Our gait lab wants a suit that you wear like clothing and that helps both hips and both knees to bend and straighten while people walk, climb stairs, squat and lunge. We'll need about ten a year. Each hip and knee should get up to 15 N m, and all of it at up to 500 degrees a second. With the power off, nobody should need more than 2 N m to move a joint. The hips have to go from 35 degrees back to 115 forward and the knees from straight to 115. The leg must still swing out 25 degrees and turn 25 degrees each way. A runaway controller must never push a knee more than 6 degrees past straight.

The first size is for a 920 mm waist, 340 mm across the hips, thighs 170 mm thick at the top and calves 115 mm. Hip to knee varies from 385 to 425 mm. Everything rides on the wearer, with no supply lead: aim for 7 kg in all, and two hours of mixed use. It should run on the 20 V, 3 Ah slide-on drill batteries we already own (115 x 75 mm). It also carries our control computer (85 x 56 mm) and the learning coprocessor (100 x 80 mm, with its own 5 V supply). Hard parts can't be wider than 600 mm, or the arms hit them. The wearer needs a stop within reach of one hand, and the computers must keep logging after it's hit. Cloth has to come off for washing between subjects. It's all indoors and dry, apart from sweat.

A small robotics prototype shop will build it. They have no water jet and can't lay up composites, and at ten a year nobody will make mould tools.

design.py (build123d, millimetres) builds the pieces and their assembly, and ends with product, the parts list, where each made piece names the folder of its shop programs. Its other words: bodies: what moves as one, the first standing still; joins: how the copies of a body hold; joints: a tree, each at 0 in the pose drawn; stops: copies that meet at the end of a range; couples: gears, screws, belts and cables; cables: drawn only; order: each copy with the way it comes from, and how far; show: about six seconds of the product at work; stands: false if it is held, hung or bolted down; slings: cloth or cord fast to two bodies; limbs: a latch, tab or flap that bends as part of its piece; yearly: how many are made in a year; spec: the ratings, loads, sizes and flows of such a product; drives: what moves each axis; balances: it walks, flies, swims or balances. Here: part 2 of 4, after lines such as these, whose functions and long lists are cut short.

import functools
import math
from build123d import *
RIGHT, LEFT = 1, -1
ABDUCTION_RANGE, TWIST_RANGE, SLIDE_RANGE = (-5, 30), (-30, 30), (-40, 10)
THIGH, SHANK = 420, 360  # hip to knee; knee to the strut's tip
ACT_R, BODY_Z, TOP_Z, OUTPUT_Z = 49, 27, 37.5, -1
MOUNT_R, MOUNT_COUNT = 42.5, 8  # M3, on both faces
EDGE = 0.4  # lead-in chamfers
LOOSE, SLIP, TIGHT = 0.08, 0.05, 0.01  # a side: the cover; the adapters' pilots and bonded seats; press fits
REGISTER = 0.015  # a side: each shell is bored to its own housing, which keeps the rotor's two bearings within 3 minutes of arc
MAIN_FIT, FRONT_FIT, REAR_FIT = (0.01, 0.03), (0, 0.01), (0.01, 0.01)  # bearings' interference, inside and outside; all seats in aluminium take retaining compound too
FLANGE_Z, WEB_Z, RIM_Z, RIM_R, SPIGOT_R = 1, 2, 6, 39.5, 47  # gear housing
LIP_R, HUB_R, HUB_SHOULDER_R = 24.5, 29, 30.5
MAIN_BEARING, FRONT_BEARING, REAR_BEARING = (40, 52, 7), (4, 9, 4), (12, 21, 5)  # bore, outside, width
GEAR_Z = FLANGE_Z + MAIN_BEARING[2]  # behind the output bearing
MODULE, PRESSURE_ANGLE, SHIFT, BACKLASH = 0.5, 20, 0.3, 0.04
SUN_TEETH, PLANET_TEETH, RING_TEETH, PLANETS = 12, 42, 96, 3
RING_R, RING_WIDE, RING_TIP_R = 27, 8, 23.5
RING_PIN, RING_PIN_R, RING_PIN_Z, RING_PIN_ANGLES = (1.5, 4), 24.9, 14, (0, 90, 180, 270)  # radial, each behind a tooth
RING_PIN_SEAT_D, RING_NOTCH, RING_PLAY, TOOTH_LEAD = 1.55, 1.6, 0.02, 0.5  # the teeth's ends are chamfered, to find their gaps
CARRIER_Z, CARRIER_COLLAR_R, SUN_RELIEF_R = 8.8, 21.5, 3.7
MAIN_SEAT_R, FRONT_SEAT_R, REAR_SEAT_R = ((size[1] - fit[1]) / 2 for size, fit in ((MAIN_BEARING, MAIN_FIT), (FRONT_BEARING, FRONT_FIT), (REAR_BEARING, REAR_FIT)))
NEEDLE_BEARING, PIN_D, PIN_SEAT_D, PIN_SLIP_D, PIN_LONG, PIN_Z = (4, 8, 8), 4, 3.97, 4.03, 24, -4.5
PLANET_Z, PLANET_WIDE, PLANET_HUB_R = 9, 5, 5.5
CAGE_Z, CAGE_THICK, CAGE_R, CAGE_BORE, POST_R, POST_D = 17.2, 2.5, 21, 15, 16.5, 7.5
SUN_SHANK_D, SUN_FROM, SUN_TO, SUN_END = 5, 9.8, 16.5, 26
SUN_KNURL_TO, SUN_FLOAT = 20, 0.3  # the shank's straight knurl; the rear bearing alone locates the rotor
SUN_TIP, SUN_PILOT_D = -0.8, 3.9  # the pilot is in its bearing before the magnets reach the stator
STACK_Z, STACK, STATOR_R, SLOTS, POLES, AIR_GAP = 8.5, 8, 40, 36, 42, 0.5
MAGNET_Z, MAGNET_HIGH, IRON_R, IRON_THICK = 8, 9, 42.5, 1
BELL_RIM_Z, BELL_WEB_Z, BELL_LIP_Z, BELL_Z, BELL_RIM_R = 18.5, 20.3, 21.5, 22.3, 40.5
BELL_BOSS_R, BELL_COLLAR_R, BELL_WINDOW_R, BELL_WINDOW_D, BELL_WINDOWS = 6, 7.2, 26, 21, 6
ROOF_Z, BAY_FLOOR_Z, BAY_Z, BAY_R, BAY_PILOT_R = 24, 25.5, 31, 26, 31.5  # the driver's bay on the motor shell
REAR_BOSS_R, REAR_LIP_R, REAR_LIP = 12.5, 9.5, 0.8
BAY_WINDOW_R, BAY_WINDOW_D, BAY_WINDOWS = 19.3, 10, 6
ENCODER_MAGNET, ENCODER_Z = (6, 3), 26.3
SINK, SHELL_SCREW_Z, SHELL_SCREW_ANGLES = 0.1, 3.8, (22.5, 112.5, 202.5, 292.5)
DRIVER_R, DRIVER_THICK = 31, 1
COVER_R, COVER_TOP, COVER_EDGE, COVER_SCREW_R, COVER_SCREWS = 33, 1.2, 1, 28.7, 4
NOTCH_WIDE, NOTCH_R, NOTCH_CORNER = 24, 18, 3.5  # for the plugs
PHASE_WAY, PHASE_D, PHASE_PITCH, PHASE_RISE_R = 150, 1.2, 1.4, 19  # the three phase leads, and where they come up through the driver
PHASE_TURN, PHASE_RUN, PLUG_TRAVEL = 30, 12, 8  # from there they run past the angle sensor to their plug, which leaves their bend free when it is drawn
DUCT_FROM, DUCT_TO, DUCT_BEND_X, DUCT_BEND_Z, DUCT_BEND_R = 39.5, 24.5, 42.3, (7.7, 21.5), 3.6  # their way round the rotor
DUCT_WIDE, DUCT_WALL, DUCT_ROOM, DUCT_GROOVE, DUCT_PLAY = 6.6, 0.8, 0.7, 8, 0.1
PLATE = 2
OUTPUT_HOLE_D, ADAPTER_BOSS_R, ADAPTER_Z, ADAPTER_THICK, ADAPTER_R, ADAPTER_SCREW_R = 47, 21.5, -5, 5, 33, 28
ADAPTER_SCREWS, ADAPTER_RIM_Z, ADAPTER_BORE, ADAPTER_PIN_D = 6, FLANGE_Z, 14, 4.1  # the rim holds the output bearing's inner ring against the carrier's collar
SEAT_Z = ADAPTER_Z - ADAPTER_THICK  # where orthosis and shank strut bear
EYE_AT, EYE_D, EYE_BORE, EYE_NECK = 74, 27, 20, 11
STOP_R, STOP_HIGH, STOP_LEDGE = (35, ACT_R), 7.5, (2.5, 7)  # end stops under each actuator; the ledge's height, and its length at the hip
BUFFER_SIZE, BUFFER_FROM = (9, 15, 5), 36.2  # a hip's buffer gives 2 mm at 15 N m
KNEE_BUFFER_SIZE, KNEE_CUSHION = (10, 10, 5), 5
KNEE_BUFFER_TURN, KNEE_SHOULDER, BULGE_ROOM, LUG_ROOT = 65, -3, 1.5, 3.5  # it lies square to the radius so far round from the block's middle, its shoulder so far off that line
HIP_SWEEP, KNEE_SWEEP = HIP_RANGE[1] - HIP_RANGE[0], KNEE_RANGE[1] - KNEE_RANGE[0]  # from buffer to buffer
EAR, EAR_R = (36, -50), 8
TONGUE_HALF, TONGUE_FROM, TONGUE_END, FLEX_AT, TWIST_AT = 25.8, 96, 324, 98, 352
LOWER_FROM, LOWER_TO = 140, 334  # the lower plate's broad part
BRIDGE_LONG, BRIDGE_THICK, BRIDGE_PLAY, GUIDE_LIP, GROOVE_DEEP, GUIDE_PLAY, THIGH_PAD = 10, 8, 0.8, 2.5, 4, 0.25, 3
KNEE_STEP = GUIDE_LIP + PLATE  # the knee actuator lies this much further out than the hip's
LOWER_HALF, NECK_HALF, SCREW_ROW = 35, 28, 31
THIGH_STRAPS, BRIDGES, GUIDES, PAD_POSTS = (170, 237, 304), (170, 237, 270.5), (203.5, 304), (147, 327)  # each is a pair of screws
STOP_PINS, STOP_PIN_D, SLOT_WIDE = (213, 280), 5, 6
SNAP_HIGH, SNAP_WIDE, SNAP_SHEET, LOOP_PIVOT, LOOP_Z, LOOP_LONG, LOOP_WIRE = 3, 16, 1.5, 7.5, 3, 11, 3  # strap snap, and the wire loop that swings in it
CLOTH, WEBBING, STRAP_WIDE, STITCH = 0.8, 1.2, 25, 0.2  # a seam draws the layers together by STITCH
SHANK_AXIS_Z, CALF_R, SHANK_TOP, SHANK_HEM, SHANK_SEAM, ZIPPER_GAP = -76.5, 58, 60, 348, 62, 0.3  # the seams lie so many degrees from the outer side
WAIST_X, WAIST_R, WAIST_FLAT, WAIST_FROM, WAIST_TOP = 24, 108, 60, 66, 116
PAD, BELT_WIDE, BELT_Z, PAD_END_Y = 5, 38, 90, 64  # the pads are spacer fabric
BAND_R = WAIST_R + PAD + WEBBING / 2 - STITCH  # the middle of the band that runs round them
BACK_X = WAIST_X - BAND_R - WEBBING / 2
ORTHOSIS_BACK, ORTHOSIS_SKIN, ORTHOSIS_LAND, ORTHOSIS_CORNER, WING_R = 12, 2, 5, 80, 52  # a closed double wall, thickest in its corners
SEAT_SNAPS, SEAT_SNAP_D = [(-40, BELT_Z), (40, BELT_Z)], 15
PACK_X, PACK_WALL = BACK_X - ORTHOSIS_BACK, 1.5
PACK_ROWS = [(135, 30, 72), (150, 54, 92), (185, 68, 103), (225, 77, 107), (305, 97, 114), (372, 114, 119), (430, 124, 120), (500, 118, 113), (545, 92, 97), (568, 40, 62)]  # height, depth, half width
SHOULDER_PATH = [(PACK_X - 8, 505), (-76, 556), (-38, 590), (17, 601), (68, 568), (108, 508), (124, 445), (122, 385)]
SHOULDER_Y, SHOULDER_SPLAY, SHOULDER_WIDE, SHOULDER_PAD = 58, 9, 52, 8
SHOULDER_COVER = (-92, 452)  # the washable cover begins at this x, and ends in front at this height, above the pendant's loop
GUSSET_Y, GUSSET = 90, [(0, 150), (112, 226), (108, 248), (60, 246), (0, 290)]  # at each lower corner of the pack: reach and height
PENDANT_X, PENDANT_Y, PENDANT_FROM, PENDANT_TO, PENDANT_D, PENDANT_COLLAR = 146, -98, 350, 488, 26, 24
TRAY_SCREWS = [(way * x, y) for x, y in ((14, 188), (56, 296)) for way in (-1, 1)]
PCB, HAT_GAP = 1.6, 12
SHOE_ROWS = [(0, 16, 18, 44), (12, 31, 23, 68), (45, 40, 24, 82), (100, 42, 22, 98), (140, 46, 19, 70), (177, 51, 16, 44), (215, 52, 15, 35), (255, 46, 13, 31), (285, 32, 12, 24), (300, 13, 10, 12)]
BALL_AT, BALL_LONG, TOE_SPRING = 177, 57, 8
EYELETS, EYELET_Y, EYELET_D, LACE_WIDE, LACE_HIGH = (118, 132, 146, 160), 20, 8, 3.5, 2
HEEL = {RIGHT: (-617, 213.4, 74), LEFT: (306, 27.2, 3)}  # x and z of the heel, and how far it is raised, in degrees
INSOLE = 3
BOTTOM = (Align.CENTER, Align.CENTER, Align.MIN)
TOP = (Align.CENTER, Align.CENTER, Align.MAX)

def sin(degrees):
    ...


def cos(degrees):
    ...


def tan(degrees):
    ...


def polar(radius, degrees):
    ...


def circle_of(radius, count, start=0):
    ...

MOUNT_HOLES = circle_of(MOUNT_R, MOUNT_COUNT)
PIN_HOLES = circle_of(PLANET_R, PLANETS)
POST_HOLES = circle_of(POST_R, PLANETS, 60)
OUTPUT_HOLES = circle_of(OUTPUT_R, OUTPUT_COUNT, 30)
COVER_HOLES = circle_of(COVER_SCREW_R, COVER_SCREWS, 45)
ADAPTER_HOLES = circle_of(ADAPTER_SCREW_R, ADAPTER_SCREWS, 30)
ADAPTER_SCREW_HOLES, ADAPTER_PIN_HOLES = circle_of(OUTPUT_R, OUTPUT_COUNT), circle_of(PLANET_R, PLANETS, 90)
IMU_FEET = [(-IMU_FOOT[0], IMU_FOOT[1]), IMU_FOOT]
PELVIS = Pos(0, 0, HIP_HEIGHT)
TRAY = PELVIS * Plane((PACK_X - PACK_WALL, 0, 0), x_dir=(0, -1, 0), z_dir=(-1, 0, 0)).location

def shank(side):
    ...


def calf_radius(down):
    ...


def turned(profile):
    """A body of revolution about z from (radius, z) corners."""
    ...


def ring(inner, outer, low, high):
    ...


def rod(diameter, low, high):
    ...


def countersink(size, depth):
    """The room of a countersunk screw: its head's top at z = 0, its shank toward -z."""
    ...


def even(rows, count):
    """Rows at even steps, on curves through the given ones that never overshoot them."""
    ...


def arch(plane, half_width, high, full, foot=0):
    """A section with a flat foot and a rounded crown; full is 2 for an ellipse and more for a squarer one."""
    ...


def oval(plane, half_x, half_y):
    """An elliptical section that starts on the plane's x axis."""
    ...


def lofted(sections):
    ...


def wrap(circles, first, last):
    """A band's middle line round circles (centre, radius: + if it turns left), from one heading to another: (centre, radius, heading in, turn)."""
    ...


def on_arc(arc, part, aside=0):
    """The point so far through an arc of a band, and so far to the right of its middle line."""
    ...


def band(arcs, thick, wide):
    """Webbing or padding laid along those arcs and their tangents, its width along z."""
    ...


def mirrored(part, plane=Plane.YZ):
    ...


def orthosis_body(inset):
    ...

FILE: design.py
def make_seat_snap_stud():
    top = WAIST_X - WAIST_R - BACK_X - WEBBING
    return turned([(0, 1.2), (2.4, 1.2), (2.4, 3.5), (SEAT_SNAP_D / 2, 3.5), (SEAT_SNAP_D / 2, top), (0, top)])


# Each half of the buckle has a ladder lock: the webbing passes under the toothed lip, round the raised bar, and back under the lip,
# where its own pull pinches the loose end. Bar and lip: from the buckle's middle along the belt, outward, diameter.
BUCKLE_BAR, BUCKLE_LIP, BUCKLE_THICK, BUCKLE_WIDE, BUCKLE_END = (25, 2.2, 4), (33.5, -1, 3), 10.6, 45, 36
WEBBING_R = BAND_R + WEBBING - STITCH
LAYER = WEBBING + 0.02
BUCKLE_X = WAIST_X + WEBBING_R + LAYER + (WEBBING + BUCKLE_LIP[2]) / 2 - BUCKLE_LIP[1]


TAIL_LONG, TAIL_FROM, TAIL_FOLD_R = {RIGHT: 180, LEFT: 120}, BUCKLE_END + 2, 1.8  # the loose end falls over so far from the buckle's middle, and hangs
TAIL_DROP = math.pi * TAIL_FOLD_R * sin(45)  # the fold carries it so far down and aside


def belt_webbing_arcs():
    """The right one: from the band through the ladder lock, and back from under its lip."""
    centre, (bar, lip) = (WAIST_X, -WAIST_FLAT), ((BUCKLE_X + out, -along) for along, out, _ in (BUCKLE_BAR, BUCKLE_LIP))
    on_bar, on_lip = ((size[2] + WEBBING) / 2 for size in (BUCKLE_BAR, BUCKLE_LIP))
    return wrap([(centre, WEBBING_R), (lip, -on_lip - LAYER), (bar, -on_bar), (lip, on_lip)], 60, 270)


def make_belt_webbing(side):
    """One strip from its sewn end to the tip of its tail, so all of the tail can be let out through the ladder lock."""
    arcs = belt_webbing_arcs()
    start = on_arc(arcs[-1], 1)
    crease = [(-TAIL_FROM, BELT_WIDE / 2), (-TAIL_FROM - BELT_WIDE, -BELT_WIDE / 2)]
    roll = Plane((start.X + TAIL_FOLD_R, *crease[0]), z_dir=(0, -1, -1)).location
    with BuildPart() as strip:
        add(band(arcs, WEBBING, BELT_WIDE))
        with BuildSketch(Plane.YZ.offset(start.X)):
            Polygon((start.Y, -BELT_WIDE / 2), (start.Y, BELT_WIDE / 2), *crease, align=None)
        extrude(amount=WEBBING / 2, both=True)
        section = strip.faces().filter_by(Axis((0, 0, 0), (0, -1, 1)))[0]
        loft([roll * Pos(0, 0, part * math.pi * TAIL_FOLD_R) * Rot(0, 0, -180 * part) * roll.inverse() * section for part in (k / 8 for k in range(9))])
        with BuildSketch(Plane.YZ.offset(start.X + 2 * TAIL_FOLD_R)):
            Polygon(*((y - TAIL_DROP, z - TAIL_DROP) for y, z in crease), *((y - TAIL_DROP, BELT_WIDE / 2 - TAIL_LONG[side]) for y, _ in crease[::-1]), align=None)
        extrude(amount=WEBBING / 2, both=True)
    return strip.part if side == RIGHT else mirrored(strip.part, Plane.XZ)


def buckle_half(start):
    """Side-release buckle for 38 mm webbing: x along the belt, z = 0 in the middle of its thickness."""
    with BuildPart() as half:
        with BuildSketch():
            with Locations((start, 0)):
                RectangleRounded(BUCKLE_END - start, BUCKLE_WIDE, 2.5, align=(Align.MIN, Align.CENTER))
            with Locations((BUCKLE_BAR[0] - 6, 0)):
                Rectangle(BUCKLE_END, BELT_WIDE + 1, align=(Align.MIN, Align.CENTER), mode=Mode.SUBTRACT)
        extrude(amount=BUCKLE_THICK / 2, both=True)
        for along, out, d in (BUCKLE_BAR, BUCKLE_LIP):
            with Locations((along, 0, out)):
                Cylinder(d / 2, BELT_WIDE + 3, rotation=(90, 0, 0))
        with Locations((BUCKLE_LIP[0], 0, BUCKLE_LIP[1])):
            with GridLocations(0, 4, 1, 9):
                Box(1, 2, BUCKLE_LIP[2] / 2 + 0.3, align=TOP)  # teeth
    return half.part


def make_buckle_socket():
    with BuildPart() as socket:
        add(Rot(0, 0, 180) * buckle_half(-12))
        with BuildSketch():
            with Locations((-2, 28), (-2, -28)):
                Ellipse(9, 12)  # finger bays
        extrude(amount=BUCKLE_THICK, both=True, mode=Mode.SUBTRACT)
        with Locations((-1, 0)):
            Box(28, 37, 6.4, mode=Mode.SUBTRACT)
    return socket.part


def make_buckle_plug():
    with BuildPart() as plug:
        add(buckle_half(12.1))
        with BuildSketch():
            Polygon((13, 14.5), (13, 18.3), (3.2, 18.3), (3.2, 21.5), (-5, 20), (-13, 12), (-13, 9), (-2, 14.5), align=None)  # a prong
            mirror(about=Plane.XZ)
            with Locations((1, 0)):
                Rectangle(24, 5)
        extrude(amount=3, both=True)
    return plug.part


# ---- Daypack: bought, and then given its cable exits and four screw holes
@functools.cache
def pack_body(grow):
    rows = even(PACK_ROWS, 22)
    rise = [-grow, *([0] * (len(rows) - 2)), grow]
    return lofted([arch(Plane((PACK_X, 0, z + up), x_dir=(0, 1, 0), z_dir=(0, 0, 1)), half + grow, depth + grow, 2.8, foot=max(-grow, 0) if grow <= 0 else 6) for (z, depth, half), up in zip(rows, rise)])


# Cable exits, in the tray's frame: middle and axis
PACK_EXITS = {RIGHT: ((54, 135, 24), (-1, -3, -1)), LEFT: ((6, 135, 24), (-2, -3, -1)), "stop": ((40, 568, 10), (0, 1, 0)), "flank": ((116, 474, 22), (3, 2, 0)), "crown": ((12, 560, 56), (1, 3, 1))}


PACK_PULLS = [((PACK_X - 79, 52, 541), (-3, 2, 0)), ((PACK_X - 79, -52, 541), (-3, -2, 0)), ((PACK_X - 40, -110, 450), (-1, -2, -4))]  # from the middle of the hip axis: place and heading


def make_daypack():
    with BuildPart() as trim:
        with Locations((PACK_X - 40, 0, 450), (PACK_X - 78, 0, 530)):  # the main zipper, and the top pocket's
            Box(6, 300, 260)
        with BuildSketch(Plane.YZ.offset(PACK_X - 52)):  # the stretch pocket with its slit, the panel above it, and a lamp loop
            Polygon((-58, 190), (58, 190), (66, 300), (82, 368), (0, 352), (-82, 368), (-66, 300), align=None)
            with Locations((0, 418)):
                RectangleRounded(22, 64, 5)
            with Locations((0, 492)):
                SlotOverall(64, 24)
            with Locations((0, 226)):
                SlotOverall(36, 5, mode=Mode.SUBTRACT)
        extrude(amount=-90)
        add(pack_body(2), mode=Mode.INTERSECT)
    with BuildPart() as seams:
        with BuildSketch(Plane.YZ.offset(PACK_X - 20)):  # piping between the front panel and the side panels
            with BuildLine():
                Spline((64, 140), (80, 260), (97, 380), (88, 470))
            trace(line_width=3)
            mirror(about=Plane.YZ)
        extrude(amount=-120)
        with Locations((PACK_X, 0, 172)):  # the seam round the floor panel
            Box(300, 300, 3)
        add(pack_body(2), mode=Mode.INTERSECT)
    with BuildPart() as pack:
        add(pack_body(0))
        add(trim.part)
        add(seams.part)
        for at, way in PACK_PULLS:  # cord loops on the zippers' sliders
            with BuildSketch(Plane(at, x_dir=way, z_dir=Vector(way).cross(Vector(0, 1, 1)))):
                with Locations((14, 0)):
                    SlotOverall(40, 17)
                    SlotOverall(34, 11, mode=Mode.SUBTRACT)
            extrude(amount=1.5, both=True)
        with BuildSketch(Plane.YZ.offset(PACK_X - 3)):  # the grab loop
            with Locations((0, PACK_ROWS[-1][0])):
                SlotOverall(60, 56)
                SlotOverall(44, 40, mode=Mode.SUBTRACT)
            split(bisect_by=Plane.XZ.offset(1 - PACK_ROWS[-1][0]), keep=Keep.BOTTOM)
        extrude(amount=2)
        add(pack_body(-PACK_WALL), mode=Mode.SUBTRACT)
        add([PELVIS.inverse() * TRAY * Plane(at, z_dir=axis).location * rod(18, -12, 12) for at, axis in PACK_EXITS.values()], mode=Mode.SUBTRACT)
        add([PELVIS.inverse() * TRAY * Pos(x, y) * rod(4.5, -3, 1) for x, y in TRAY_SCREWS], mode=Mode.SUBTRACT)
    return pack.part


def shoulder_pad(grow):
    """The padded part of the right strap."""
    with BuildPart() as pad:
        with BuildSketch(Plane((PACK_X, -SHOULDER_Y, 0), x_dir=(cos(SHOULDER_SPLAY), -sin(SHOULDER_SPLAY), 0), z_dir=(-sin(SHOULDER_SPLAY), -cos(SHOULDER_SPLAY), 0))):
            with BuildLine():
                Spline(*((x - PACK_X, z) for x, z in SHOULDER_PATH))
            trace(line_width=SHOULDER_PAD + 2 * grow)
        extrude(amount=SHOULDER_WIDE / 2 + grow, both=True)
    return pad.part


def shoulder_strap():
    """The right one: the padded part over the shoulder, the webbing that runs back under the arm, and the gusset that leads it round the orthosis to the pack."""
    with BuildPart() as gusset:
        with BuildSketch(Plane((PACK_X, -GUSSET_Y, 0), x_dir=(1, -1, 0), z_dir=(-1, -1, 0))):
            Polygon(*GUSSET, align=None)
        extrude(amount=ORTHOSIS_CORNER / 2, both=True)
        add(orthosis_body(-PACK_WALL - STITCH), mode=Mode.INTERSECT)
        add(orthosis_body(-STITCH), mode=Mode.SUBTRACT)
    with BuildPart() as strap:
        add(shoulder_pad(0))
        chest, flank, foot = Vector(116, -84, 405), Vector(40, -158, 300), Vector(-34, -166, 236)
        slant = Plane(chest, x_dir=foot - chest, z_dir=(foot - chest).cross(flank - chest))
        with BuildSketch(slant):
            with BuildLine():
                ThreePointArc(*(slant.to_local_coords(p) for p in (chest, flank, foot)))
            trace(line_width=1.5)
        extrude(amount=10, both=True)
        tip = Vector(24, -164, 120)
        with BuildSketch(Plane(flank, x_dir=tip - flank, z_dir=(tip - flank).cross(Vector(1, 0, 0)))):  # its loose end hangs down to the hip
            Rectangle((tip - flank).length, 16, align=(Align.MIN, Align.CENTER))
        extrude(amount=0.75, both=True)
        add(gusset.part)
        split(bisect_by=Plane.YZ.offset(PACK_X))
    return strap.part


def make_shoulder_strap_right():
    with BuildPart() as strap:
        add(shoulder_strap())
        with Locations((PENDANT_X, PENDANT_Y, 440)):  # an elastic loop, for the stop pendant
            Cylinder(PENDANT_D / 2 + 1.5, 12)
            Box(PENDANT_D, 14, 12, align=(Align.MAX, Align.CENTER, Align.CENTER))
            Cylinder(PENDANT_D / 2 - 0.1, 12, mode=Mode.SUBTRACT)
    return strap.part


def make_shoulder_strap_left():
    return mirrored(shoulder_strap(), Plane.XZ)


def make_strap_cover_right():
    """A sleeve that is peeled open along its seam for washing."""
    with BuildPart() as cover:
        add(shoulder_pad(CLOTH))
        add(shoulder_pad(0), mode=Mode.SUBTRACT)
        split(bisect_by=Plane.YZ.offset(SHOULDER_COVER[0]))
        split(bisect_by=Plane.XY.offset(SHOULDER_COVER[1]))
    return cover.part


def make_strap_cover_left():
    return mirrored(make_strap_cover_right(), Plane.XZ)


def make_stop_pendant():
    radius, long = PENDANT_D / 2, PENDANT_TO - PENDANT_FROM - PENDANT_COLLAR
    with BuildPart() as pendant:
        add(turned([(0, 0), (6, 0), (9, 4), (radius, 30), (radius, long), (0, long)]))
        with Locations((radius, 0, 14)):  # the start button
            Cylinder(5, 12, rotation=(0, 90, 0))
        fillet(pendant.edges().sort_by(Axis.X)[-1], 1.5)
    return pendant.part


def make_pendant_collar():
    radius = PENDANT_D / 2
    return turned([(0, 0), (radius, 0), (radius + 2, 2), (radius + 2, PENDANT_COLLAR - 1), (radius + 1, PENDANT_COLLAR), (0, PENDANT_COLLAR)])


def make_stop_button():
    with BuildPart() as button:
        Cylinder(7, 4, align=BOTTOM)
        with Locations((0, 0, 4)):
            Cylinder(12, 8, align=BOTTOM)
        fillet(button.edges().sort_by(Axis.Z)[-1], 4)
    return button.part


# ---- Feet
def sole_plane(side, along):
    """Across the shoe, so far from the heel, on the top of the sole. The sole bends at the ball of the foot."""
    bend = HEEL[side][2] + TOE_SPRING
    radius = BALL_LONG / math.radians(bend)
    turn = bend * min(max((along - BALL_AT) / BALL_LONG, 0), 1)
    beyond = max(along - BALL_AT - BALL_LONG, 0)
    origin = (min(along, BALL_AT) + radius * sin(turn) + beyond * cos(turn), 0, radius * (1 - cos(turn)) + beyond * sin(turn))
    return Plane(origin, x_dir=(0, 1, 0), z_dir=(cos(turn), 0, sin(turn)))


def shoe_place(side):
    x, z, raised = HEEL[side]
    return Pos(x, (shank(side) * Pos(0, 0, SHANK_AXIS_Z)).position.Y, z) * Rot(0, raised, 0)


def sole_layer(side, rows):
    """Rows: from the heel, half width, underside, top."""
    return lofted([sole_plane(side, along) * Pos(0, low) * Face.make_rect(2 * half, high - low).moved(Pos(0, (high - low) / 2)) for along, half, low, high in rows])


def sock_form(side, grow):
    """From inside the trouser leg down into the shoe, in the shoe's frame."""
    leg = shoe_place(side).inverse() * shank(side)
    planes = [Plane(leg * Plane((0, -down, SHANK_AXIS_Z), x_dir=(side, 0, 0), z_dir=(0, 1, 0)).location) for down in (SHANK_HEM - 8, SHANK_HEM + 6)]
    radius = calf_radius(SHANK_HEM) + grow
    heel = [Plane.XY.offset(z).shift_origin((x, 0, z)) for x, z in ((62 if side == RIGHT else 78, 62), (66, 30))]
    return lofted([oval(planes[0], radius, radius), oval(planes[1], radius - 0.5, radius - 0.5), *(oval(plane, 44 + grow, 27 + grow) for plane in heel)])


def make_shoe_sole(side):
    return sole_layer(side, [(along, half + 1, -sole, 0) for along, half, sole, _ in even(SHOE_ROWS, 36)])


def make_shoe_upper(side):
    rows = even(SHOE_ROWS, 36)
    with BuildPart() as lacing:
        with BuildSketch():
            for low, high in zip(EYELETS, EYELETS[1:]):
                SlotCenterPoint(((low + high) / 2, 0), (high, EYELET_Y), LACE_WIDE)
            with Locations(*((along, EYELET_Y) for along in EYELETS)):
                Circle(EYELET_D / 2)
            mirror(about=Plane.XZ)
        extrude(amount=max(row[3] for row in SHOE_ROWS))
        loft([arch(sole_plane(side, along), half, high + LACE_HIGH, 2.6, foot=INSOLE) for along, half, _, high in rows if along < BALL_AT], mode=Mode.INTERSECT)
    with BuildPart() as upper:
        loft([arch(sole_plane(side, along), half, high, 2.6) for along, half, _, high in rows])
        add(lacing.part)
        loft([arch(sole_plane(side, along), half - 2.5, high - 2.5, 2.6, foot=-2) for along, half, _, high in rows[1:-1]], mode=Mode.SUBTRACT)
        with Locations((58, 0, 104)):
            Cylinder(52, 120, rotation=(90, 0, 0), mode=Mode.SUBTRACT)  # the collar's dip
        add(sock_form(side, 0.3), mode=Mode.SUBTRACT)
    return upper.part


def make_sock(side):
    with BuildPart() as sock:
        add(sock_form(side, 0))
    return sock.part


def make_insole(side):
    return sole_layer(side, [(along, half - 5, 0, INSOLE) for along, half, _, _ in even(SHOE_ROWS, 36)[2:-2]])


# ---- Standard parts. A screw bears on z = 0 and points to -z. Screws in metal threads go in with threadlocker.
def with_socket(body, size, top, depth):
    with BuildPart() as screw:
        add(body)
        with BuildSketch(Plane.XY.offset(top)):
            RegularPolygon(size / 2, 6, major_radius=False)
        extrude(amount=-depth, mode=Mode.SUBTRACT)
    return screw.part


def make_button_screw(d, long):
    head, high, key = {2.5: (4.7, 1.4, 1.5), 3: (5.7, 1.65, 2)}[d]  # ISO 7380
    with BuildPart() as screw:
        with BuildSketch(Plane.XZ):
            with BuildLine():
                Polyline((0.4 * d, high), (0, high), (0, -long), (0.38 * d, -long), (d / 2, 0.12 * d - long), (d / 2, 0), (head / 2, 0), (head / 2, 0.15 * high))
                RadiusArc((head / 2, 0.15 * high), (0.4 * d, high), -0.7 * head)
            make_face()
        revolve(axis=Axis.Z)
    return with_socket(screw.part, key, high, 0.6 * high)


def make_sunk_screw(d, long):
    head = 1.12 * d  # ISO 10642; its length includes the head
    return with_socket(turned([(0, 0), (0, -long), (0.4 * d, -long), (d / 2, 0.1 * d - long), (d / 2, d / 2 - head), (head, 0)]), {2: 1.3, 3: 2, 4: 2.5}[d], 0, 0.44 * d)


def make_tapping_screw():
    with BuildPart() as screw:
        add(turned([(0, -9.5), (0.3, -9.5), (1.45, -7.2), (1.45, 0), (2.75, 0), (2.75, 1.4), (1.8, 2.4), (0, 2.4)]))
        with Locations((0, 0, 2.4)):
            with PolarLocations(0, 2, angular_range=180):
                Box(2.8, 0.6, 2.4, mode=Mode.SUBTRACT)
    return screw.part


def make_lock_nut(d):
    flats, high = {3: (5.5, 4)}[d]  # ISO 10511
    with BuildPart() as nut:
        with BuildSketch():
            RegularPolygon(flats / 2, 6, major_radius=False)
        extrude(amount=0.6 * high)
        add(turned([(0, 0.6 * high), (0.47 * flats, 0.6 * high), (0.4 * flats, high), (0, high)]))
        Hole(d / 2)
    return nut.part


def make_insert(d, long):
    return ring(d / 2, d / 2 + 0.5, -long, 0)


def make_stop_pin():
    """A sleeve nut with a flat head."""
    barrel = KNEE_STEP + 1.5
    return with_socket(turned([(1.5, 0), (STOP_PIN_D / 2, 0), (STOP_PIN_D / 2, barrel), (4.5, barrel), (4.5, barrel + 1.5), (3.5, barrel + 2.5), (0, barrel + 2.5), (0, barrel + 0.2), (1.5, barrel + 0.2)]), 2.5, barrel + 2.5, 1.8)


def make_standoff():
    with BuildPart() as standoff:
        with BuildSketch():
            RegularPolygon(2.5, 6, major_radius=False)
        extrude(amount=HAT_GAP)
        Cylinder(1.25, 6, align=TOP)
        add(rod(2.5, HAT_GAP - 7, HAT_GAP), mode=Mode.SUBTRACT)
    return standoff.part


def make_planet_pin():
    radius = PIN_D / 2
    return turned([(0, 0), (radius - 0.17, 0), (radius, 0.6), (radius, PIN_LONG - 0.3), (radius - 0.2, PIN_LONG), (0, PIN_LONG)])


def make_ring_pin():
    radius, long = RING_PIN[0] / 2, RING_PIN[1]
    return turned([(0, 0), (radius - 0.1, 0), (radius, 0.3), (radius, long - 0.3), (radius - 0.1, long), (0, long)])


def make_bearing_inner(size):
    bore, outside, wide = size
    return ring(bore / 2, (bore + 0.32 * (outside - bore)) / 2, 0, wide)


def make_bearing_outer(size):
    """Outer ring, balls and shields of a small bearing."""
    bore, outside, wide = size
    inner, shield = (bore + 0.32 * (outside - bore)) / 2 + 0.05, (outside - 0.32 * (outside - bore)) / 2
    return turned([(inner, 0.3), (shield, 0.3), (shield, 0), (outside / 2, 0), (outside / 2, wide), (shield, wide), (shield, wide - 0.3), (inner, wide - 0.3)])


BALL_R, BALL_D, BALLS = (MAIN_BEARING[0] + MAIN_BEARING[1]) / 4, 3, 28


def output_bearing_ring(inner, outer):
    with BuildPart() as race:
        with BuildSketch(Plane.XZ) as section:
            with Locations(((inner + outer) / 2, MAIN_BEARING[2] / 2)):
                Rectangle(outer - inner, MAIN_BEARING[2])
            chamfer(section.vertices(), 0.28)
            with Locations((BALL_R, MAIN_BEARING[2] / 2)):
                Circle(0.52 * BALL_D, mode=Mode.SUBTRACT)
        revolve(axis=Axis.Z)
    return race.part


def make_output_bearing_outer():
    return output_bearing_ring(BALL_R + 0.3 * BALL_D, MAIN_BEARING[1] / 2)


def make_output_bearing_inner():
    return output_bearing_ring(MAIN_BEARING[0] / 2, BALL_R - 0.3 * BALL_D)


def make_output_bearing_balls():
    with BuildPart() as balls:
        add(ring(BALL_R - 0.5, BALL_R + 0.5, 2.9, 5.3))  # the cage
        with Locations((0, 0, MAIN_BEARING[2] / 2)):
            with PolarLocations(BALL_R, BALLS):
                Sphere(BALL_D / 2)
    return balls.part


NEEDLE_D, NEEDLE_COUNT, CUP_WALL = 1.5, 8, 0.5


def make_needle_cup():
    bore, outside, wide = NEEDLE_BEARING
    with BuildPart() as cup:
        Cylinder(outside / 2, wide)
        fillet(cup.edges().filter_by(GeomType.CIRCLE), 0.8 * CUP_WALL)
        Cylinder(outside / 2 - CUP_WALL, wide - 2 * CUP_WALL, mode=Mode.SUBTRACT)
        Cylinder(bore / 2 + 0.2 * NEEDLE_D, wide, mode=Mode.SUBTRACT)  # the lips keep the cage in
    return Pos(0, 0, wide / 2) * cup.part


def make_needles():
    bore, _, wide = NEEDLE_BEARING
    middle, room = (bore + NEEDLE_D) / 2, wide - 2 * CUP_WALL
    with BuildPart() as needles:
        Cylinder(middle + 0.25 * NEEDLE_D, room - 0.2)  # the cage
        Cylinder(middle - 0.2 * NEEDLE_D, room, mode=Mode.SUBTRACT)
        with PolarLocations(middle, NEEDLE_COUNT):
            Cylinder(NEEDLE_D / 2 - 0.01, room - 0.4 * NEEDLE_D - 0.6)
    return Pos(0, 0, wide / 2) * needles.part


def make_snap_stud():
    """The fixed half of a strap's quick release, under a screw of the plate."""
    return turned([(1.7, 0), (3, 0), (3, SNAP_SHEET + 0.1), (4, SNAP_SHEET + 0.5), (4, SNAP_HIGH - 0.5), (3.5, SNAP_HIGH), (1.7, SNAP_HIGH)])


def make_snap_clip():
    with BuildPart() as clip:
        with BuildSketch():
            Circle(SNAP_WIDE / 2 - 1)
            Polygon((0, 1 - SNAP_WIDE / 2), (LOOP_PIVOT, -SNAP_WIDE / 2), (LOOP_PIVOT, SNAP_WIDE / 2), (0, SNAP_WIDE / 2 - 1), align=None)
            Circle(3.05, mode=Mode.SUBTRACT)
        extrude(amount=SNAP_SHEET)
        with Locations((LOOP_PIVOT, 0, LOOP_Z)):
            Cylinder(LOOP_Z - 0.05, SNAP_WIDE, rotation=(90, 0, 0))
            Cylinder(LOOP_WIRE / 2 + 0.03, SNAP_WIDE, rotation=(90, 0, 0), mode=Mode.SUBTRACT)
    return clip.part


def make_strap_loop():
    """A wire loop for 25 mm webbing. It swings about its bar on the y axis; the free bar is at +x."""
    with BuildPart() as loop:
        with BuildLine() as path:
            FilletPolyline(*((x, y * (STRAP_WIDE + LOOP_WIRE + 3) / 2) for x, y in ((0, -1), (LOOP_LONG, -1), (LOOP_LONG, 1), (0, 1))), radius=2.5, close=True)
        with BuildSketch(Plane(path.line.wires()[0] @ 0, z_dir=path.line.wires()[0] % 0)):
            Circle(LOOP_WIRE / 2)
        sweep(path=path.line)
    return loop.part


def make_stop_buffer(size):
    with BuildPart() as buffer:
        Box(*size, align=(Align.CENTER, Align.MIN, Align.MIN))
    return buffer.part


def make_marker():
    with BuildPart() as marker:
        add(turned([(0, 0), (6, 0), (6, 1), (2.5, 3.5), (0, 3.5)]))
        with Locations((0, 0, 9)):
            Sphere(7)
    return marker.part


# ---- Actuator: outer-rotor motor round a 9:1 planetary stage, its driver under the raised cover. The plugs point to -y.
def gear_outline(teeth, shift, thinner, root, tip):
    """Involute teeth, the first on the x axis."""
    pitch = MODULE * teeth / 2
    base = pitch * cos(PRESSURE_ANGLE)

    def involute(radius):
        angle = math.acos(base / max(radius, base))
        return math.tan(angle) - angle

    def half(radius):
        return math.degrees((math.pi / 2 + 2 * shift * tan(PRESSURE_ANGLE)) / teeth - thinner / (2 * pitch) + involute(pitch) - involute(radius))

    foot, edges = max(root, base), []
    for k in range(teeth):
        at = 360 * k / teeth
        for way in (-1, 1):
            edges.append(Edge.make_three_point_arc(*(polar(r, at + way * half(r)) for r in (foot, 0.55 * foot + 0.45 * tip, tip))))
            if root < foot:
                edges.append(Edge.make_line(*(polar(r, at + way * half(foot)) for r in (root, foot))))
        edges.append(Edge.make_three_point_arc(*(polar(tip, at + way * half(tip)) for way in (-1, 0, 1))))
        edges.append(Edge.make_three_point_arc(*(polar(root, at + 180 / teeth + way * (180 / teeth - half(foot))) for way in (-1, 0, 1))))
    return Face(Wire(edges))


def tip_radius(teeth, shift):
    return MODULE * (teeth / 2 + 1 + shift)


def spur_outline(teeth, shift):
    return gear_outline(teeth, shift, BACKLASH, tip_radius(teeth, shift) - 2.25 * MODULE, tip_radius(teeth, shift))


def ring_gear_opening():
    return gear_outline(RING_TEETH, -SHIFT, -BACKLASH, RING_TIP_R, tip_radius(RING_TEETH, -SHIFT) + 0.25 * MODULE).rotate(Axis.Z, 180 / RING_TEETH)


def radial(degrees, radius, z):
    """A place on a round wall, its z axis pointing out."""
    return Plane((*polar(radius, degrees), z), z_dir=polar(1, degrees)).location


def shaft_end(radius, z, way=1):
    """Corners of a chamfered end, which faces up or down as way says."""
    return [(radius - EDGE, z), (radius, z - way * EDGE)]


def bore_mouth(radius, z, way=1):
    return [(radius + EDGE, z), (radius, z - way * EDGE)]


HUB_TOP = STACK_Z + STACK
HOUSING_OUTSIDE = [*shaft_end(HUB_R - SLIP, HUB_TOP), (HUB_R - SLIP, STACK_Z), (HUB_SHOULDER_R, STACK_Z), (HUB_SHOULDER_R, RIM_Z), *shaft_end(SPIGOT_R - REGISTER, RIM_Z), (SPIGOT_R - REGISTER, FLANGE_Z), (ACT_R, FLANGE_Z)]
HOUSING_INSIDE = [*bore_mouth(RING_R, HUB_TOP), (RING_R, GEAR_Z), *bore_mouth(MAIN_SEAT_R, GEAR_Z), (MAIN_SEAT_R, FLANGE_Z), (LIP_R, FLANGE_Z)]


RING_NOTCH_Z = RING_PIN_Z - RING_NOTCH / 2
DUCT_LOW, DUCT_HIGH = DUCT_BEND_Z[0] - DUCT_BEND_R - DUCT_ROOM, DUCT_BEND_Z[1] + DUCT_BEND_R + DUCT_ROOM
ROOF_GROOVE_TO, ROOF_GROOVE_Z, ROOF_GROOVE_CORNER = 46.5, DUCT_HIGH + 0.2, 2
PHASE = Rot(0, 0, PHASE_WAY)
PHASE_RISE = PHASE * Pos(PHASE_RISE_R, 0) * Rot(0, 0, PHASE_TURN)  # the motor's plug lies toward -x

def make_gear_housing():
    """Front plate, with the hub that holds output bearing and ring gear inside and the stator outside."""
    with BuildPart() as housing:
        add(turned([*HOUSING_OUTSIDE, *shaft_end(ACT_R, 0, -1)[::-1], (LIP_R, 0), *HOUSING_INSIDE[::-1]]))
        add(ring(HUB_SHOULDER_R, RIM_R, WEB_Z, RIM_Z), mode=Mode.SUBTRACT)  # room for the windings
        with Locations(*MOUNT_HOLES):
            Hole(1.5)
        add([radial(angle, SPIGOT_R, SHELL_SCREW_Z) * rod(2, RIM_R - SPIGOT_R - 1, 1) for angle in SHELL_SCREW_ANGLES], mode=Mode.SUBTRACT)
        with Locations(*(Rot(0, 0, angle) * Pos(RING_R + 1, 0, RING_NOTCH_Z) for angle in RING_PIN_ANGLES)):  # open notches for the ring gear's pins
            Box(4, RING_NOTCH, HUB_TOP, align=BOTTOM, mode=Mode.SUBTRACT)
        with Locations(PHASE * Pos(MOUNT_R, 0, DUCT_LOW)):  # a groove for the lead duct
            Box(14, DUCT_GROOVE, RIM_Z, align=BOTTOM, mode=Mode.SUBTRACT)
    return housing.part


REAR_TOP = ROOF_Z + REAR_BEARING[2]
SHELL_INSIDE = [*bore_mouth(SPIGOT_R, FLANGE_Z, -1), (SPIGOT_R, ROOF_Z), *bore_mouth(REAR_SEAT_R, ROOF_Z, -1), (REAR_SEAT_R, REAR_TOP), (REAR_LIP_R, REAR_TOP), (REAR_LIP_R, REAR_TOP + REAR_LIP)]
SHELL_BACK = [*shaft_end(BAY_PILOT_R - LOOSE, BAY_Z), (BAY_PILOT_R - LOOSE, BODY_Z), (ACT_R - COVER_EDGE, BODY_Z), (ACT_R, BODY_Z - COVER_EDGE)]
BAY_WINDOW_HOLES = circle_of(BAY_WINDOW_R, BAY_WINDOWS, 30)


def roof_groove():
    """For the lead duct, from the wall to a window of the bay."""
    with BuildSketch() as groove:
        with Locations(PHASE * Pos(BAY_WINDOW_R, 0)):
            RectangleRounded(ROOF_GROOVE_TO - BAY_WINDOW_R, DUCT_GROOVE, ROOF_GROOVE_CORNER, align=(Align.MIN, Align.CENTER))
    return groove.face()


def make_motor_shell():
    with BuildPart() as shell:
        add(turned([*SHELL_INSIDE, (BAY_R, REAR_TOP + REAR_LIP), (BAY_R, BAY_Z), *SHELL_BACK, (ACT_R, FLANGE_Z)]))
        add(ring(REAR_BOSS_R, BAY_R, BAY_FLOOR_Z, BAY_Z), mode=Mode.SUBTRACT)
        with Locations(*BAY_WINDOW_HOLES):  # one passes the phase leads
            Hole(BAY_WINDOW_D / 2)
        extrude(Pos(0, 0, ROOF_Z) * roof_groove(), ROOF_GROOVE_Z - ROOF_Z, dir=(0, 0, 1), mode=Mode.SUBTRACT)
        add([Pos(x, y) * rod(3, ROOF_Z - 1, BAY_Z) for x, y in MOUNT_HOLES] + [Pos(x, y) * rod(2, ROOF_Z - 1, BAY_Z) for x, y in COVER_HOLES], mode=Mode.SUBTRACT)
        add([radial(angle, ACT_R - SINK, SHELL_SCREW_Z) * countersink(2, 3) for angle in SHELL_SCREW_ANGLES], mode=Mode.SUBTRACT)
    return shell.part


def duct_side(inner, outer):
    """Side view of the lead duct, between two distances from the leads' middle line."""
    low, high = DUCT_BEND_Z
    with BuildSketch() as side:
        for aside, mode in ((outer, Mode.ADD), (inner, Mode.SUBTRACT)):
            radius = DUCT_BEND_R + aside
            with Locations((DUCT_BEND_X + radius, (low + high) / 2)):
                RectangleRounded(ACT_R, high - low + 2 * radius, radius, align=(Align.MAX, Align.CENTER), mode=mode)
        Rectangle(2 * DUCT_FROM, low + high, mode=Mode.SUBTRACT)
        Rectangle(2 * DUCT_TO, 2 * TOP_Z, mode=Mode.SUBTRACT)
    return Plane.XZ * side.face()


def make_lead_duct():
    """Stands between the phase leads and the rotor; the leads are bonded into its channel, which housing and shell then shut."""
    with BuildPart() as duct:
        extrude(duct_side(-DUCT_ROOM - DUCT_WALL, DUCT_ROOM), DUCT_WIDE / 2, both=True)
        with Locations((DUCT_FROM, 0, DUCT_LOW)):  # its foot is bonded in the housing's groove
            Box(DUCT_BEND_X + DUCT_BEND_R - DUCT_FROM, DUCT_GROOVE - 2 * DUCT_PLAY, RIM_Z - DUCT_LOW, align=(Align.MIN, Align.CENTER, Align.MIN))
        extrude(duct_side(-DUCT_ROOM, DUCT_ROOM + 3), PHASE_PITCH + DUCT_ROOM + 0.1, both=True, mode=Mode.SUBTRACT)
    return duct.part


DRIVER_Z, COVER_LOW = BAY_Z + DRIVER_THICK, BODY_Z + 0.2
COVER_INSIDE = [*bore_mouth(BAY_PILOT_R, COVER_LOW, -1), (BAY_PILOT_R, DRIVER_Z), (BAY_R, DRIVER_Z), (BAY_R, TOP_Z - COVER_TOP)]
COVER_CORNER = [(COVER_R - COVER_EDGE, TOP_Z), (COVER_R, TOP_Z - COVER_EDGE)]
NOTCH_Z = DRIVER_Z - 0.3


def cover_notch():
    with BuildSketch() as notch:
        with Locations((0, -NOTCH_R)):
            RectangleRounded(NOTCH_WIDE, NOTCH_WIDE, NOTCH_CORNER, align=(Align.CENTER, Align.MAX))
    return notch.face()


def make_driver_cover():
    """Its shoulder presses the driver's rim onto the motor shell, which takes the heat."""
    with BuildPart() as cover:
        add(turned([*COVER_INSIDE, (0, TOP_Z - COVER_TOP), (0, TOP_Z), *COVER_CORNER, (COVER_R, COVER_LOW)]))
        extrude(Pos(0, 0, NOTCH_Z) * cover_notch(), TOP_Z, dir=(0, 0, 1), mode=Mode.SUBTRACT)
        add([Pos(x, y, TOP_Z) * countersink(2, TOP_Z - DRIVER_Z) for x, y in COVER_HOLES], mode=Mode.SUBTRACT)
    return cover.part


BELL_R, BELL_JOURNAL_R, MAGNET_POCKET_D = IRON_R + IRON_THICK, (REAR_BEARING[0] + REAR_FIT[0]) / 2, ENCODER_MAGNET[0] + 0.1
BELL_FRONT = [(BELL_BOSS_R, SUN_TO), (BELL_BOSS_R, BELL_RIM_Z), *shaft_end(IRON_R - SLIP, BELL_RIM_Z, -1), (IRON_R - SLIP, BELL_LIP_Z), (BELL_R, BELL_LIP_Z)]
BELL_BACK = [*shaft_end(BELL_JOURNAL_R, REAR_TOP), (BELL_JOURNAL_R, ROOF_Z), (BELL_COLLAR_R, ROOF_Z), (BELL_COLLAR_R, BELL_Z), (BELL_R, BELL_Z)]
BELL_WINDOW_HOLES = circle_of(BELL_WINDOW_R, BELL_WINDOWS)


def make_rotor_bell():
    bore, pocket = SUN_SHANK_D / 2, MAGNET_POCKET_D / 2
    with BuildPart() as bell:
        add(turned([*BELL_FRONT, *BELL_BACK[::-1], (pocket, REAR_TOP), (pocket, ENCODER_Z), (bore, ENCODER_Z), *bore_mouth(bore, SUN_TO, -1)[::-1]]))
        add(ring(BELL_BOSS_R, BELL_RIM_R, BELL_RIM_Z, BELL_WEB_Z), mode=Mode.SUBTRACT)
        with Locations(*BELL_WINDOW_HOLES):
            Hole(BELL_WINDOW_D / 2)
    return bell.part


FRONT_Z, SUN_JOURNAL_R, SUN_SHANK_R = CARRIER_Z - FRONT_BEARING[2], (FRONT_BEARING[0] + FRONT_FIT[0]) / 2, SUN_SHANK_D / 2 + TIGHT


def sun_ends(stock=0):
    """The corners of pilot and journal, and those of the shank, each from its end to the teeth."""
    pilot, journal, shank_r = SUN_PILOT_D / 2, SUN_JOURNAL_R + stock, SUN_SHANK_R + stock
    front = [*shaft_end(pilot, SUN_TIP, -1), (pilot, FRONT_Z - EDGE), (journal, FRONT_Z), (journal, CARRIER_Z + SUN_FLOAT), (SUN_SHANK_D / 2, CARRIER_Z + SUN_FLOAT), (SUN_SHANK_D / 2, SUN_FROM)]
    return front, [*shaft_end(shank_r, SUN_END), (shank_r, SUN_TO)]


def tooth_end(tip, z, way=1):
    """Corners of a gear blank's chamfered end."""
    return [(tip - TOOTH_LEAD, z), (tip, z - way * TOOTH_LEAD)]


def tooth_chamfer(tip, z, way=1):
    """What that chamfer takes off the teeth."""
    return turned([(tip - TOOTH_LEAD, z), (tip + TOOTH_LEAD, z - 2 * way * TOOTH_LEAD), (tip + TOOTH_LEAD, z)])


SUN_TIP_R, PLANET_TIP_R = tip_radius(SUN_TEETH, SHIFT), tip_radius(PLANET_TEETH, -SHIFT)


def make_sun_gear():
    """The ground end of its shank centres it in the rotor bell; the knurl next to the teeth carries the torque."""
    journal, shank_end = sun_ends()
    with BuildPart() as sun:
        add(turned([(0, SUN_TIP), *journal, *shank_end[::-1], (0, SUN_END)]))
        extrude(Pos(0, 0, SUN_FROM) * spur_outline(SUN_TEETH, SHIFT), SUN_TO - SUN_FROM, dir=(0, 0, 1))
        add(tooth_chamfer(SUN_TIP_R, SUN_FROM, -1), mode=Mode.SUBTRACT)
    return sun.part


PLANET_BORE_R, PLANET_LONG = NEEDLE_BEARING[1] / 2, NEEDLE_BEARING[2]
PLANET_FROM = (PLANET_LONG - PLANET_WIDE) / 2


def make_planet_gear():
    with BuildPart() as planet:
        extrude(Pos(0, 0, PLANET_FROM) * spur_outline(PLANET_TEETH, -SHIFT), PLANET_WIDE, dir=(0, 0, 1))
        add([tooth_chamfer(PLANET_TIP_R, PLANET_FROM, -1), tooth_chamfer(PLANET_TIP_R, PLANET_FROM + PLANET_WIDE)], mode=Mode.SUBTRACT)
        Cylinder(PLANET_HUB_R, PLANET_LONG, align=BOTTOM)
        add(turned([(0, 0), *bore_mouth(PLANET_BORE_R, 0, -1), *bore_mouth(PLANET_BORE_R, PLANET_LONG)[::-1], (0, PLANET_LONG)]), mode=Mode.SUBTRACT)
    return planet.part


RING_OUTSIDE = [*shaft_end(RING_R - RING_PLAY, 0, -1), (RING_R - RING_PLAY, RING_WIDE)]
RING_MOUTH = [(RING_TIP_R + TOOTH_LEAD, RING_WIDE), (RING_TIP_R, RING_WIDE - TOOTH_LEAD)]


def make_ring_gear():
    """It slips into the hub and is bonded there. Four pins, set in beforehand, drop into the hub's notches and take the torque."""
    radius = RING_PIN_SEAT_D / 2
    pin_hole = turned([(0, -radius / tan(59)), (radius, 0), (radius, RING_PIN[1]), (0, RING_PIN[1])])
    with BuildPart() as gear:
        add(turned([(0, 0), *RING_OUTSIDE, *RING_MOUTH, (0, RING_MOUTH[-1][1])]))
        extrude(ring_gear_opening(), RING_WIDE, dir=(0, 0, 1), mode=Mode.SUBTRACT)
        add([radial(angle, RING_PIN_R, RING_PIN_Z - GEAR_Z) * pin_hole for angle in RING_PIN_ANGLES], mode=Mode.SUBTRACT)
    return gear.part


CARRIER_R = (MAIN_BEARING[0] + MAIN_FIT[0]) / 2
CARRIER_OUTSIDE = [*shaft_end(CARRIER_R, OUTPUT_Z, -1), (CARRIER_R, GEAR_Z), (CARRIER_COLLAR_R, GEAR_Z), (CARRIER_COLLAR_R, CARRIER_Z)]
CARRIER_INSIDE = [*bore_mouth(FRONT_SEAT_R, CARRIER_Z), (FRONT_SEAT_R, FRONT_Z), (SUN_RELIEF_R, FRONT_Z)]


def make_planet_carrier():
    """The output. Its three planet pins are pressed through onto an anvil, and so stand out of its face as dowels."""
    with BuildPart() as carrier:
        add(turned([*CARRIER_OUTSIDE, *CARRIER_INSIDE, (SUN_RELIEF_R, OUTPUT_Z)]))
        for holes, d in ((OUTPUT_HOLES, 4), (PIN_HOLES, PIN_SEAT_D), (POST_HOLES, 3)):
            with Locations(*holes):
                Hole(d / 2)
    return carrier.part


def make_planet_cage():
    """Ties the planet pins' free ends to the carrier, by three posts."""
    with BuildPart() as cage:
        add(ring(CAGE_BORE / 2, CAGE_R, CAGE_Z, CAGE_Z + CAGE_THICK))
        add([Pos(x, y) * rod(POST_D, CARRIER_Z, CAGE_Z) for x, y in POST_HOLES])
        with Locations(*PIN_HOLES):
            Hole(PIN_SLIP_D / 2)
        add([Pos(x, y, CAGE_Z + CAGE_THICK) * countersink(3, 12) for x, y in POST_HOLES], mode=Mode.SUBTRACT)
    return cage.part


def make_stator_stack():
    with BuildPart() as stack:
        with BuildSketch(Plane.XY.offset(STACK_Z)):
            Circle(STATOR_R)
            Circle(STATOR_R - 1, mode=Mode.SUBTRACT)
            with PolarLocations(STATOR_R, SLOTS, 180 / SLOTS):
                Rectangle(3, 1.6, mode=Mode.SUBTRACT)  # slot openings
            with PolarLocations((HUB_R + STATOR_R) / 2, SLOTS):
                Rectangle(STATOR_R - HUB_R - 1, 2.4)  # teeth
            Circle(HUB_R + 2)
            Circle(HUB_R, mode=Mode.SUBTRACT)
        extrude(amount=STACK)
    return stack.part


def make_stator_windings():
    with BuildPart(mode=Mode.PRIVATE) as coil:
        with BuildSketch(Plane((HUB_R + 2.6, 0, STACK_Z + STACK / 2), x_dir=(0, 0, 1), z_dir=(1, 0, 0))):
            SlotOverall(STACK + 4.4, 5.2)
            Rectangle(STACK, 2.4, mode=Mode.SUBTRACT)
        extrude(amount=STATOR_R - HUB_R - 3.8)
    with BuildPart() as windings:
        add(ring(HUB_R + 2.1, HUB_R + 3.4, STACK_Z - 1.6, STACK_Z - 0.4))  # the links from coil to coil
        with PolarLocations(0, SLOTS):
            add(coil.part)
    return windings.part


def make_magnet_ring():
    with BuildPart() as magnets:
        with BuildSketch(Plane.XY.offset(MAGNET_Z)):
            Circle(IRON_R + 0.1)
            Circle(STATOR_R + AIR_GAP, mode=Mode.SUBTRACT)
            with PolarLocations(IRON_R - 1, POLES):
                Rectangle(4, 1.2, mode=Mode.SUBTRACT)
        extrude(amount=MAGNET_HIGH)
        add(ring(IRON_R, IRON_R + IRON_THICK, MAGNET_Z, BELL_LIP_Z))
    return magnets.part


def make_encoder_magnet():
    return rod(ENCODER_MAGNET[0], 0, ENCODER_MAGNET[1])


def make_motor_driver():
    with BuildPart() as driver:
        add(rod(2 * DRIVER_R, BAY_Z, DRIVER_Z))
        with Locations(*COVER_HOLES):
            Hole(1.2)
        with Locations(PHASE * Pos(PHASE_RISE_R, 0, BAY_Z)):
            Box(5.5, 9.5, 4 * DRIVER_THICK, mode=Mode.SUBTRACT)  # the motor's plug comes up through here
        with Locations((0, 0, BAY_Z)):
            Box(5, 4.4, 1, align=TOP)  # angle sensor, over the magnet
        with Locations((0, 0, DRIVER_Z)):
            with Locations((-10, -11)):
                Box(10, 10, 1.4, align=BOTTOM)  # processor
            with Locations((9, -2)):
                Box(7, 7, 1, align=BOTTOM)  # gate driver
            with Locations((8, -12)):
                Box(5, 4, 1.5, align=BOTTOM)  # CAN transceiver
            with Locations((0, 19)):
                with GridLocations(7, 0, 3, 1):
                    Box(5, 6, 1, align=BOTTOM)  # three half bridges
            with Locations((20, -5), (17, -12), (-21, -6)):
                Cylinder(2.5, 3.8, align=BOTTOM)  # bus capacitors
    return driver.part


XT30, CAN_PLUG, MOTOR_PLUG = (10.2, 5.2), (8, 4.2), (8.4, 4.2)  # width, height
SOCKET_LONG, PLUG_DEEP, PLUG_LONG = 11, 6, 9


def make_socket(size):
    """On a board, its mouth at y = 0 and facing -y; two cut corners key it."""
    with BuildPart() as socket:
        Box(size[0], SOCKET_LONG, size[1], align=(Align.CENTER, Align.MIN, Align.MIN))
        add(plug_nose(size), mode=Mode.SUBTRACT)
    return socket.part


def plug_nose(size, grow=0):
    with BuildPart() as nose:
        with BuildSketch(Plane.XZ) as section:
            with Locations((0, size[1] / 2)):
                Rectangle(size[0] - 1.4 + 2 * grow, size[1] - 1.4 + 2 * grow)
            chamfer(section.vertices().group_by(Axis.X)[0], 0.9)
        extrude(amount=-PLUG_DEEP)
    return nose.part


def make_plug(size):
    with BuildPart() as plug:
        Box(size[0], PLUG_LONG, size[1], align=(Align.CENTER, Align.MAX, Align.MIN))
        fillet(plug.edges().filter_by(Axis.Y), 1)
        add(plug_nose(size, 2 * TIGHT))
    return plug.part


# ---- Leg frame
ADAPTER_PILOT_R = CARRIER_R + SLIP


def output_adapter(flange):
    """Pilots on the output, is clocked by its dowels, and stands its flange off through the thigh plate."""
    with BuildPart() as adapter:
        extrude(Pos(0, 0, SEAT_Z) * flange, ADAPTER_THICK, dir=(0, 0, 1))
        add(turned([(0, ADAPTER_Z), (ADAPTER_BOSS_R, ADAPTER_Z), (ADAPTER_BOSS_R, ADAPTER_RIM_Z), *bore_mouth(ADAPTER_PILOT_R, ADAPTER_RIM_Z), (ADAPTER_PILOT_R, OUTPUT_Z), (0, OUTPUT_Z)]))
        for holes, d in ((ADAPTER_PIN_HOLES, ADAPTER_PIN_D), (ADAPTER_HOLES, 3), ([(0, 0)], ADAPTER_BORE)):
            with Locations(*holes):
                Hole(d / 2)
        add([Pos(x, y, SEAT_Z) * Rot(180, 0, 0) * countersink(4, 12) for x, y in ADAPTER_SCREW_HOLES], mode=Mode.SUBTRACT)
    return adapter.part


def hip_mount_outline():
    with BuildSketch() as outline:
        Circle(ADAPTER_R)
        Rectangle(EYE_NECK, EYE_AT, align=(Align.CENTER, Align.MIN))
        with Locations((0, EYE_AT)):
            Circle(EYE_D / 2)
        fillet(outline.vertices().filter_by(lambda v: abs(abs(v.X) - EYE_NECK / 2) < 0.01), 4.5)
        with Locations((0, EYE_AT)):
            Circle(EYE_BORE / 2, mode=Mode.SUBTRACT)  # for a tether
    return outline.face()


KNEE_BUFFER = Rot(0, 0, 90 - KNEE_BUFFER_TURN)  # on the knee's stop block: x out along the radius, y toward the shoulder
KNEE_BUFFER_FACE, HORN_FROM = KNEE_SHOULDER - KNEE_BUFFER_SIZE[1], STOP_R[0] + KNEE_BUFFER_SIZE[0] + BULGE_ROOM


def knee_adapter_outline():
    """At each end of its sweep, a flank of its lug lies flat on a buffer."""
    with BuildSketch() as outline:
        with Locations(Rot(0, 0, 180 - KNEE_SWEEP / 2) * KNEE_BUFFER * Pos(0, KNEE_BUFFER_FACE)):
            Rectangle(4 * ACT_R, 2 * ACT_R, align=(Align.CENTER, Align.MAX))
        split(bisect_by=Plane.YZ, keep=Keep.BOTTOM)
        mirror(about=Plane.YZ)
        Circle(STOP_R[1], mode=Mode.INTERSECT)
        Circle(ADAPTER_R)
        fillet(outline.vertices().filter_by(lambda v: v.Y > 1 and Vector(v).length < ADAPTER_R + 1), LUG_ROOT)
        fillet(outline.vertices().filter_by(lambda v: Vector(v).length > STOP_R[1] - 1), EDGE)
    return outline.face()


def make_hip_mount():
    return output_adapter(hip_mount_outline())


def make_knee_adapter():
    return output_adapter(knee_adapter_outline())


STOP_HOLES = [polar(MOUNT_R, 90 + k * 360 / MOUNT_COUNT) for k in (-1, 0, 1)]
STOP_ENDS = {way: Rot(0, 0, way * (HIP_SWEEP / 2 - 90)) for way in (1, -1)}  # x along the neck's middle at each end of its sweep
BUFFER_BACK = EYE_NECK / 2 + BUFFER_SIZE[1]


def stop_outline(reach):
    """An arc about +y that ends so far from the neck's middle line at both ends of its sweep."""
    with BuildSketch() as outline:
        Circle(STOP_R[1])
        Circle(STOP_R[0], mode=Mode.SUBTRACT)
        with Locations(*(end * Pos(way * ACT_R, reach) for way, end in STOP_ENDS.items())):
            Rectangle(2 * ACT_R, 2 * ACT_R, align=(Align.CENTER, Align.MAX), mode=Mode.SUBTRACT)
    return outline.face()


def make_stop_block():
    """Shares three of the housing's screws. At each end a buffer lies on a ledge and is bonded to the shoulder behind it."""
    with BuildPart() as block:
        extrude(stop_outline(BUFFER_BACK - STOP_LEDGE[1]), STOP_LEDGE[0], dir=(0, 0, 1))
        extrude(stop_outline(BUFFER_BACK), STOP_HIGH, dir=(0, 0, 1))
        add([Pos(x, y, STOP_HIGH) * countersink(3, STOP_HIGH + 1) for x, y in STOP_HOLES], mode=Mode.SUBTRACT)
    return block.part


def knee_stop_outline(squeeze):
    """An arc about +y that ends where the lug's flank stands, so many degrees after it has met a buffer."""
    with BuildSketch() as outline:
        Circle(STOP_R[1])
        Circle(STOP_R[0], mode=Mode.SUBTRACT)
        with Locations(Rot(0, 0, squeeze) * KNEE_BUFFER * Pos(0, KNEE_BUFFER_FACE)):
            Rectangle(4 * ACT_R, 2 * ACT_R, align=(Align.CENTER, Align.MAX), mode=Mode.SUBTRACT)
        split(bisect_by=Plane.YZ)
        mirror(about=Plane.YZ)
    return outline.face()


def make_knee_stop_block():
    """Each buffer lies on a ledge with its whole length, and is bonded to the shoulder behind it. The horn outside it is the hard stop."""
    with BuildPart() as block:
        extrude(knee_stop_outline(0), STOP_LEDGE[0], dir=(0, 0, 1))
        extrude(knee_stop_outline(KNEE_CUSHION), STOP_HIGH, dir=(0, 0, 1))
        with BuildSketch(Plane.XY.offset(STOP_LEDGE[0])):
            with Locations(KNEE_BUFFER * Pos(HORN_FROM, KNEE_SHOULDER)):
                RectangleRounded(2 * KNEE_BUFFER_SIZE[0], 2 * KNEE_BUFFER_SIZE[1], BULGE_ROOM, align=Align.MAX)
            mirror(about=Plane.YZ)
        extrude(amount=STOP_HIGH, dir=(0, 0, 1), mode=Mode.SUBTRACT)
        add([Pos(x, y, STOP_HIGH) * countersink(3, STOP_HIGH + 1) for x, y in STOP_HOLES], mode=Mode.SUBTRACT)
    return block.part


def make_upper_thigh_plate():
    """Stiff in its plane; below the actuator it bends sideways and twists. Its tongue slides in the guides."""
    with BuildPart() as plate:
        with BuildSketch(Plane.XY.offset(-PLATE)) as outline:
            Polygon((0, 0), (EAR[0] + 3, -20), (EAR[0] + EAR_R + 3, EAR[1] - EAR_R / 2), (TONGUE_HALF + 2, EAR[1] - 2.4 * EAR_R), (TONGUE_HALF, -TONGUE_FROM), (TONGUE_HALF, -TONGUE_END), (0, -TONGUE_END), align=None)
            mirror(about=Plane.YZ)
            Circle(ACT_R)
            fillet(outline.vertices().filter_by(lambda v: v.Y < -20 and abs(v.X) > 1 and abs(v.Y + TONGUE_FROM) > 1), EAR_R)
            Circle(OUTPUT_HOLE_D / 2, mode=Mode.SUBTRACT)
            with Locations(*MOUNT_HOLES, *IMU_FEET, EAR, (-EAR[0], EAR[1])):
                Circle(1.7, mode=Mode.SUBTRACT)
        extrude(amount=PLATE)
        add([Pos(0, -down, -PLATE) * Rot(180, 0, 0) * countersink(3, PLATE + 1) for down in STOP_PINS], mode=Mode.SUBTRACT)  # flush toward the leg
    return plate.part


def make_lower_thigh_plate():
    with BuildPart() as plate:
        with BuildSketch(Plane.XY.offset(GUIDE_LIP)) as outline:
            Polygon((0, -LOWER_FROM), (0, -THIGH), (NECK_HALF, -THIGH), (NECK_HALF, -LOWER_TO - 18), (LOWER_HALF, -LOWER_TO - 3), (LOWER_HALF, -LOWER_FROM), align=None)
            mirror(about=Plane.YZ)
            with Locations((0, -THIGH)):
                Circle(ACT_R)
            fillet(outline.vertices().filter_by(lambda v: -THIGH + 1 < v.Y < -LOWER_TO and abs(v.X) > 1), 12)
            fillet(outline.vertices().group_by(Axis.Y)[-1].filter_by(lambda v: abs(v.X) > 1), 3)
            with Locations((0, -THIGH)):
                Circle(OUTPUT_HOLE_D / 2, mode=Mode.SUBTRACT)
                with Locations(*MOUNT_HOLES):
                    Circle(1.7, mode=Mode.SUBTRACT)
            with Locations(*((way * SCREW_ROW, -down) for way in (-1, 1) for down in BRIDGES + GUIDES + PAD_POSTS)):
                Circle(1.7, mode=Mode.SUBTRACT)
            with Locations(*((0, sum(SLIDE_RANGE) / 2 - down) for down in STOP_PINS)):  # the slots' ends stop the slide
                SlotOverall(SLIDE_RANGE[1] - SLIDE_RANGE[0] + STOP_PIN_D, SLOT_WIDE, rotation=90, mode=Mode.SUBTRACT)
        extrude(amount=PLATE)
    return plate.part


BRIDGE_HOLES, BRIDGE_BACK = [(-SCREW_ROW, 0), (SCREW_ROW, 0)], GUIDE_LIP - BRIDGE_THICK
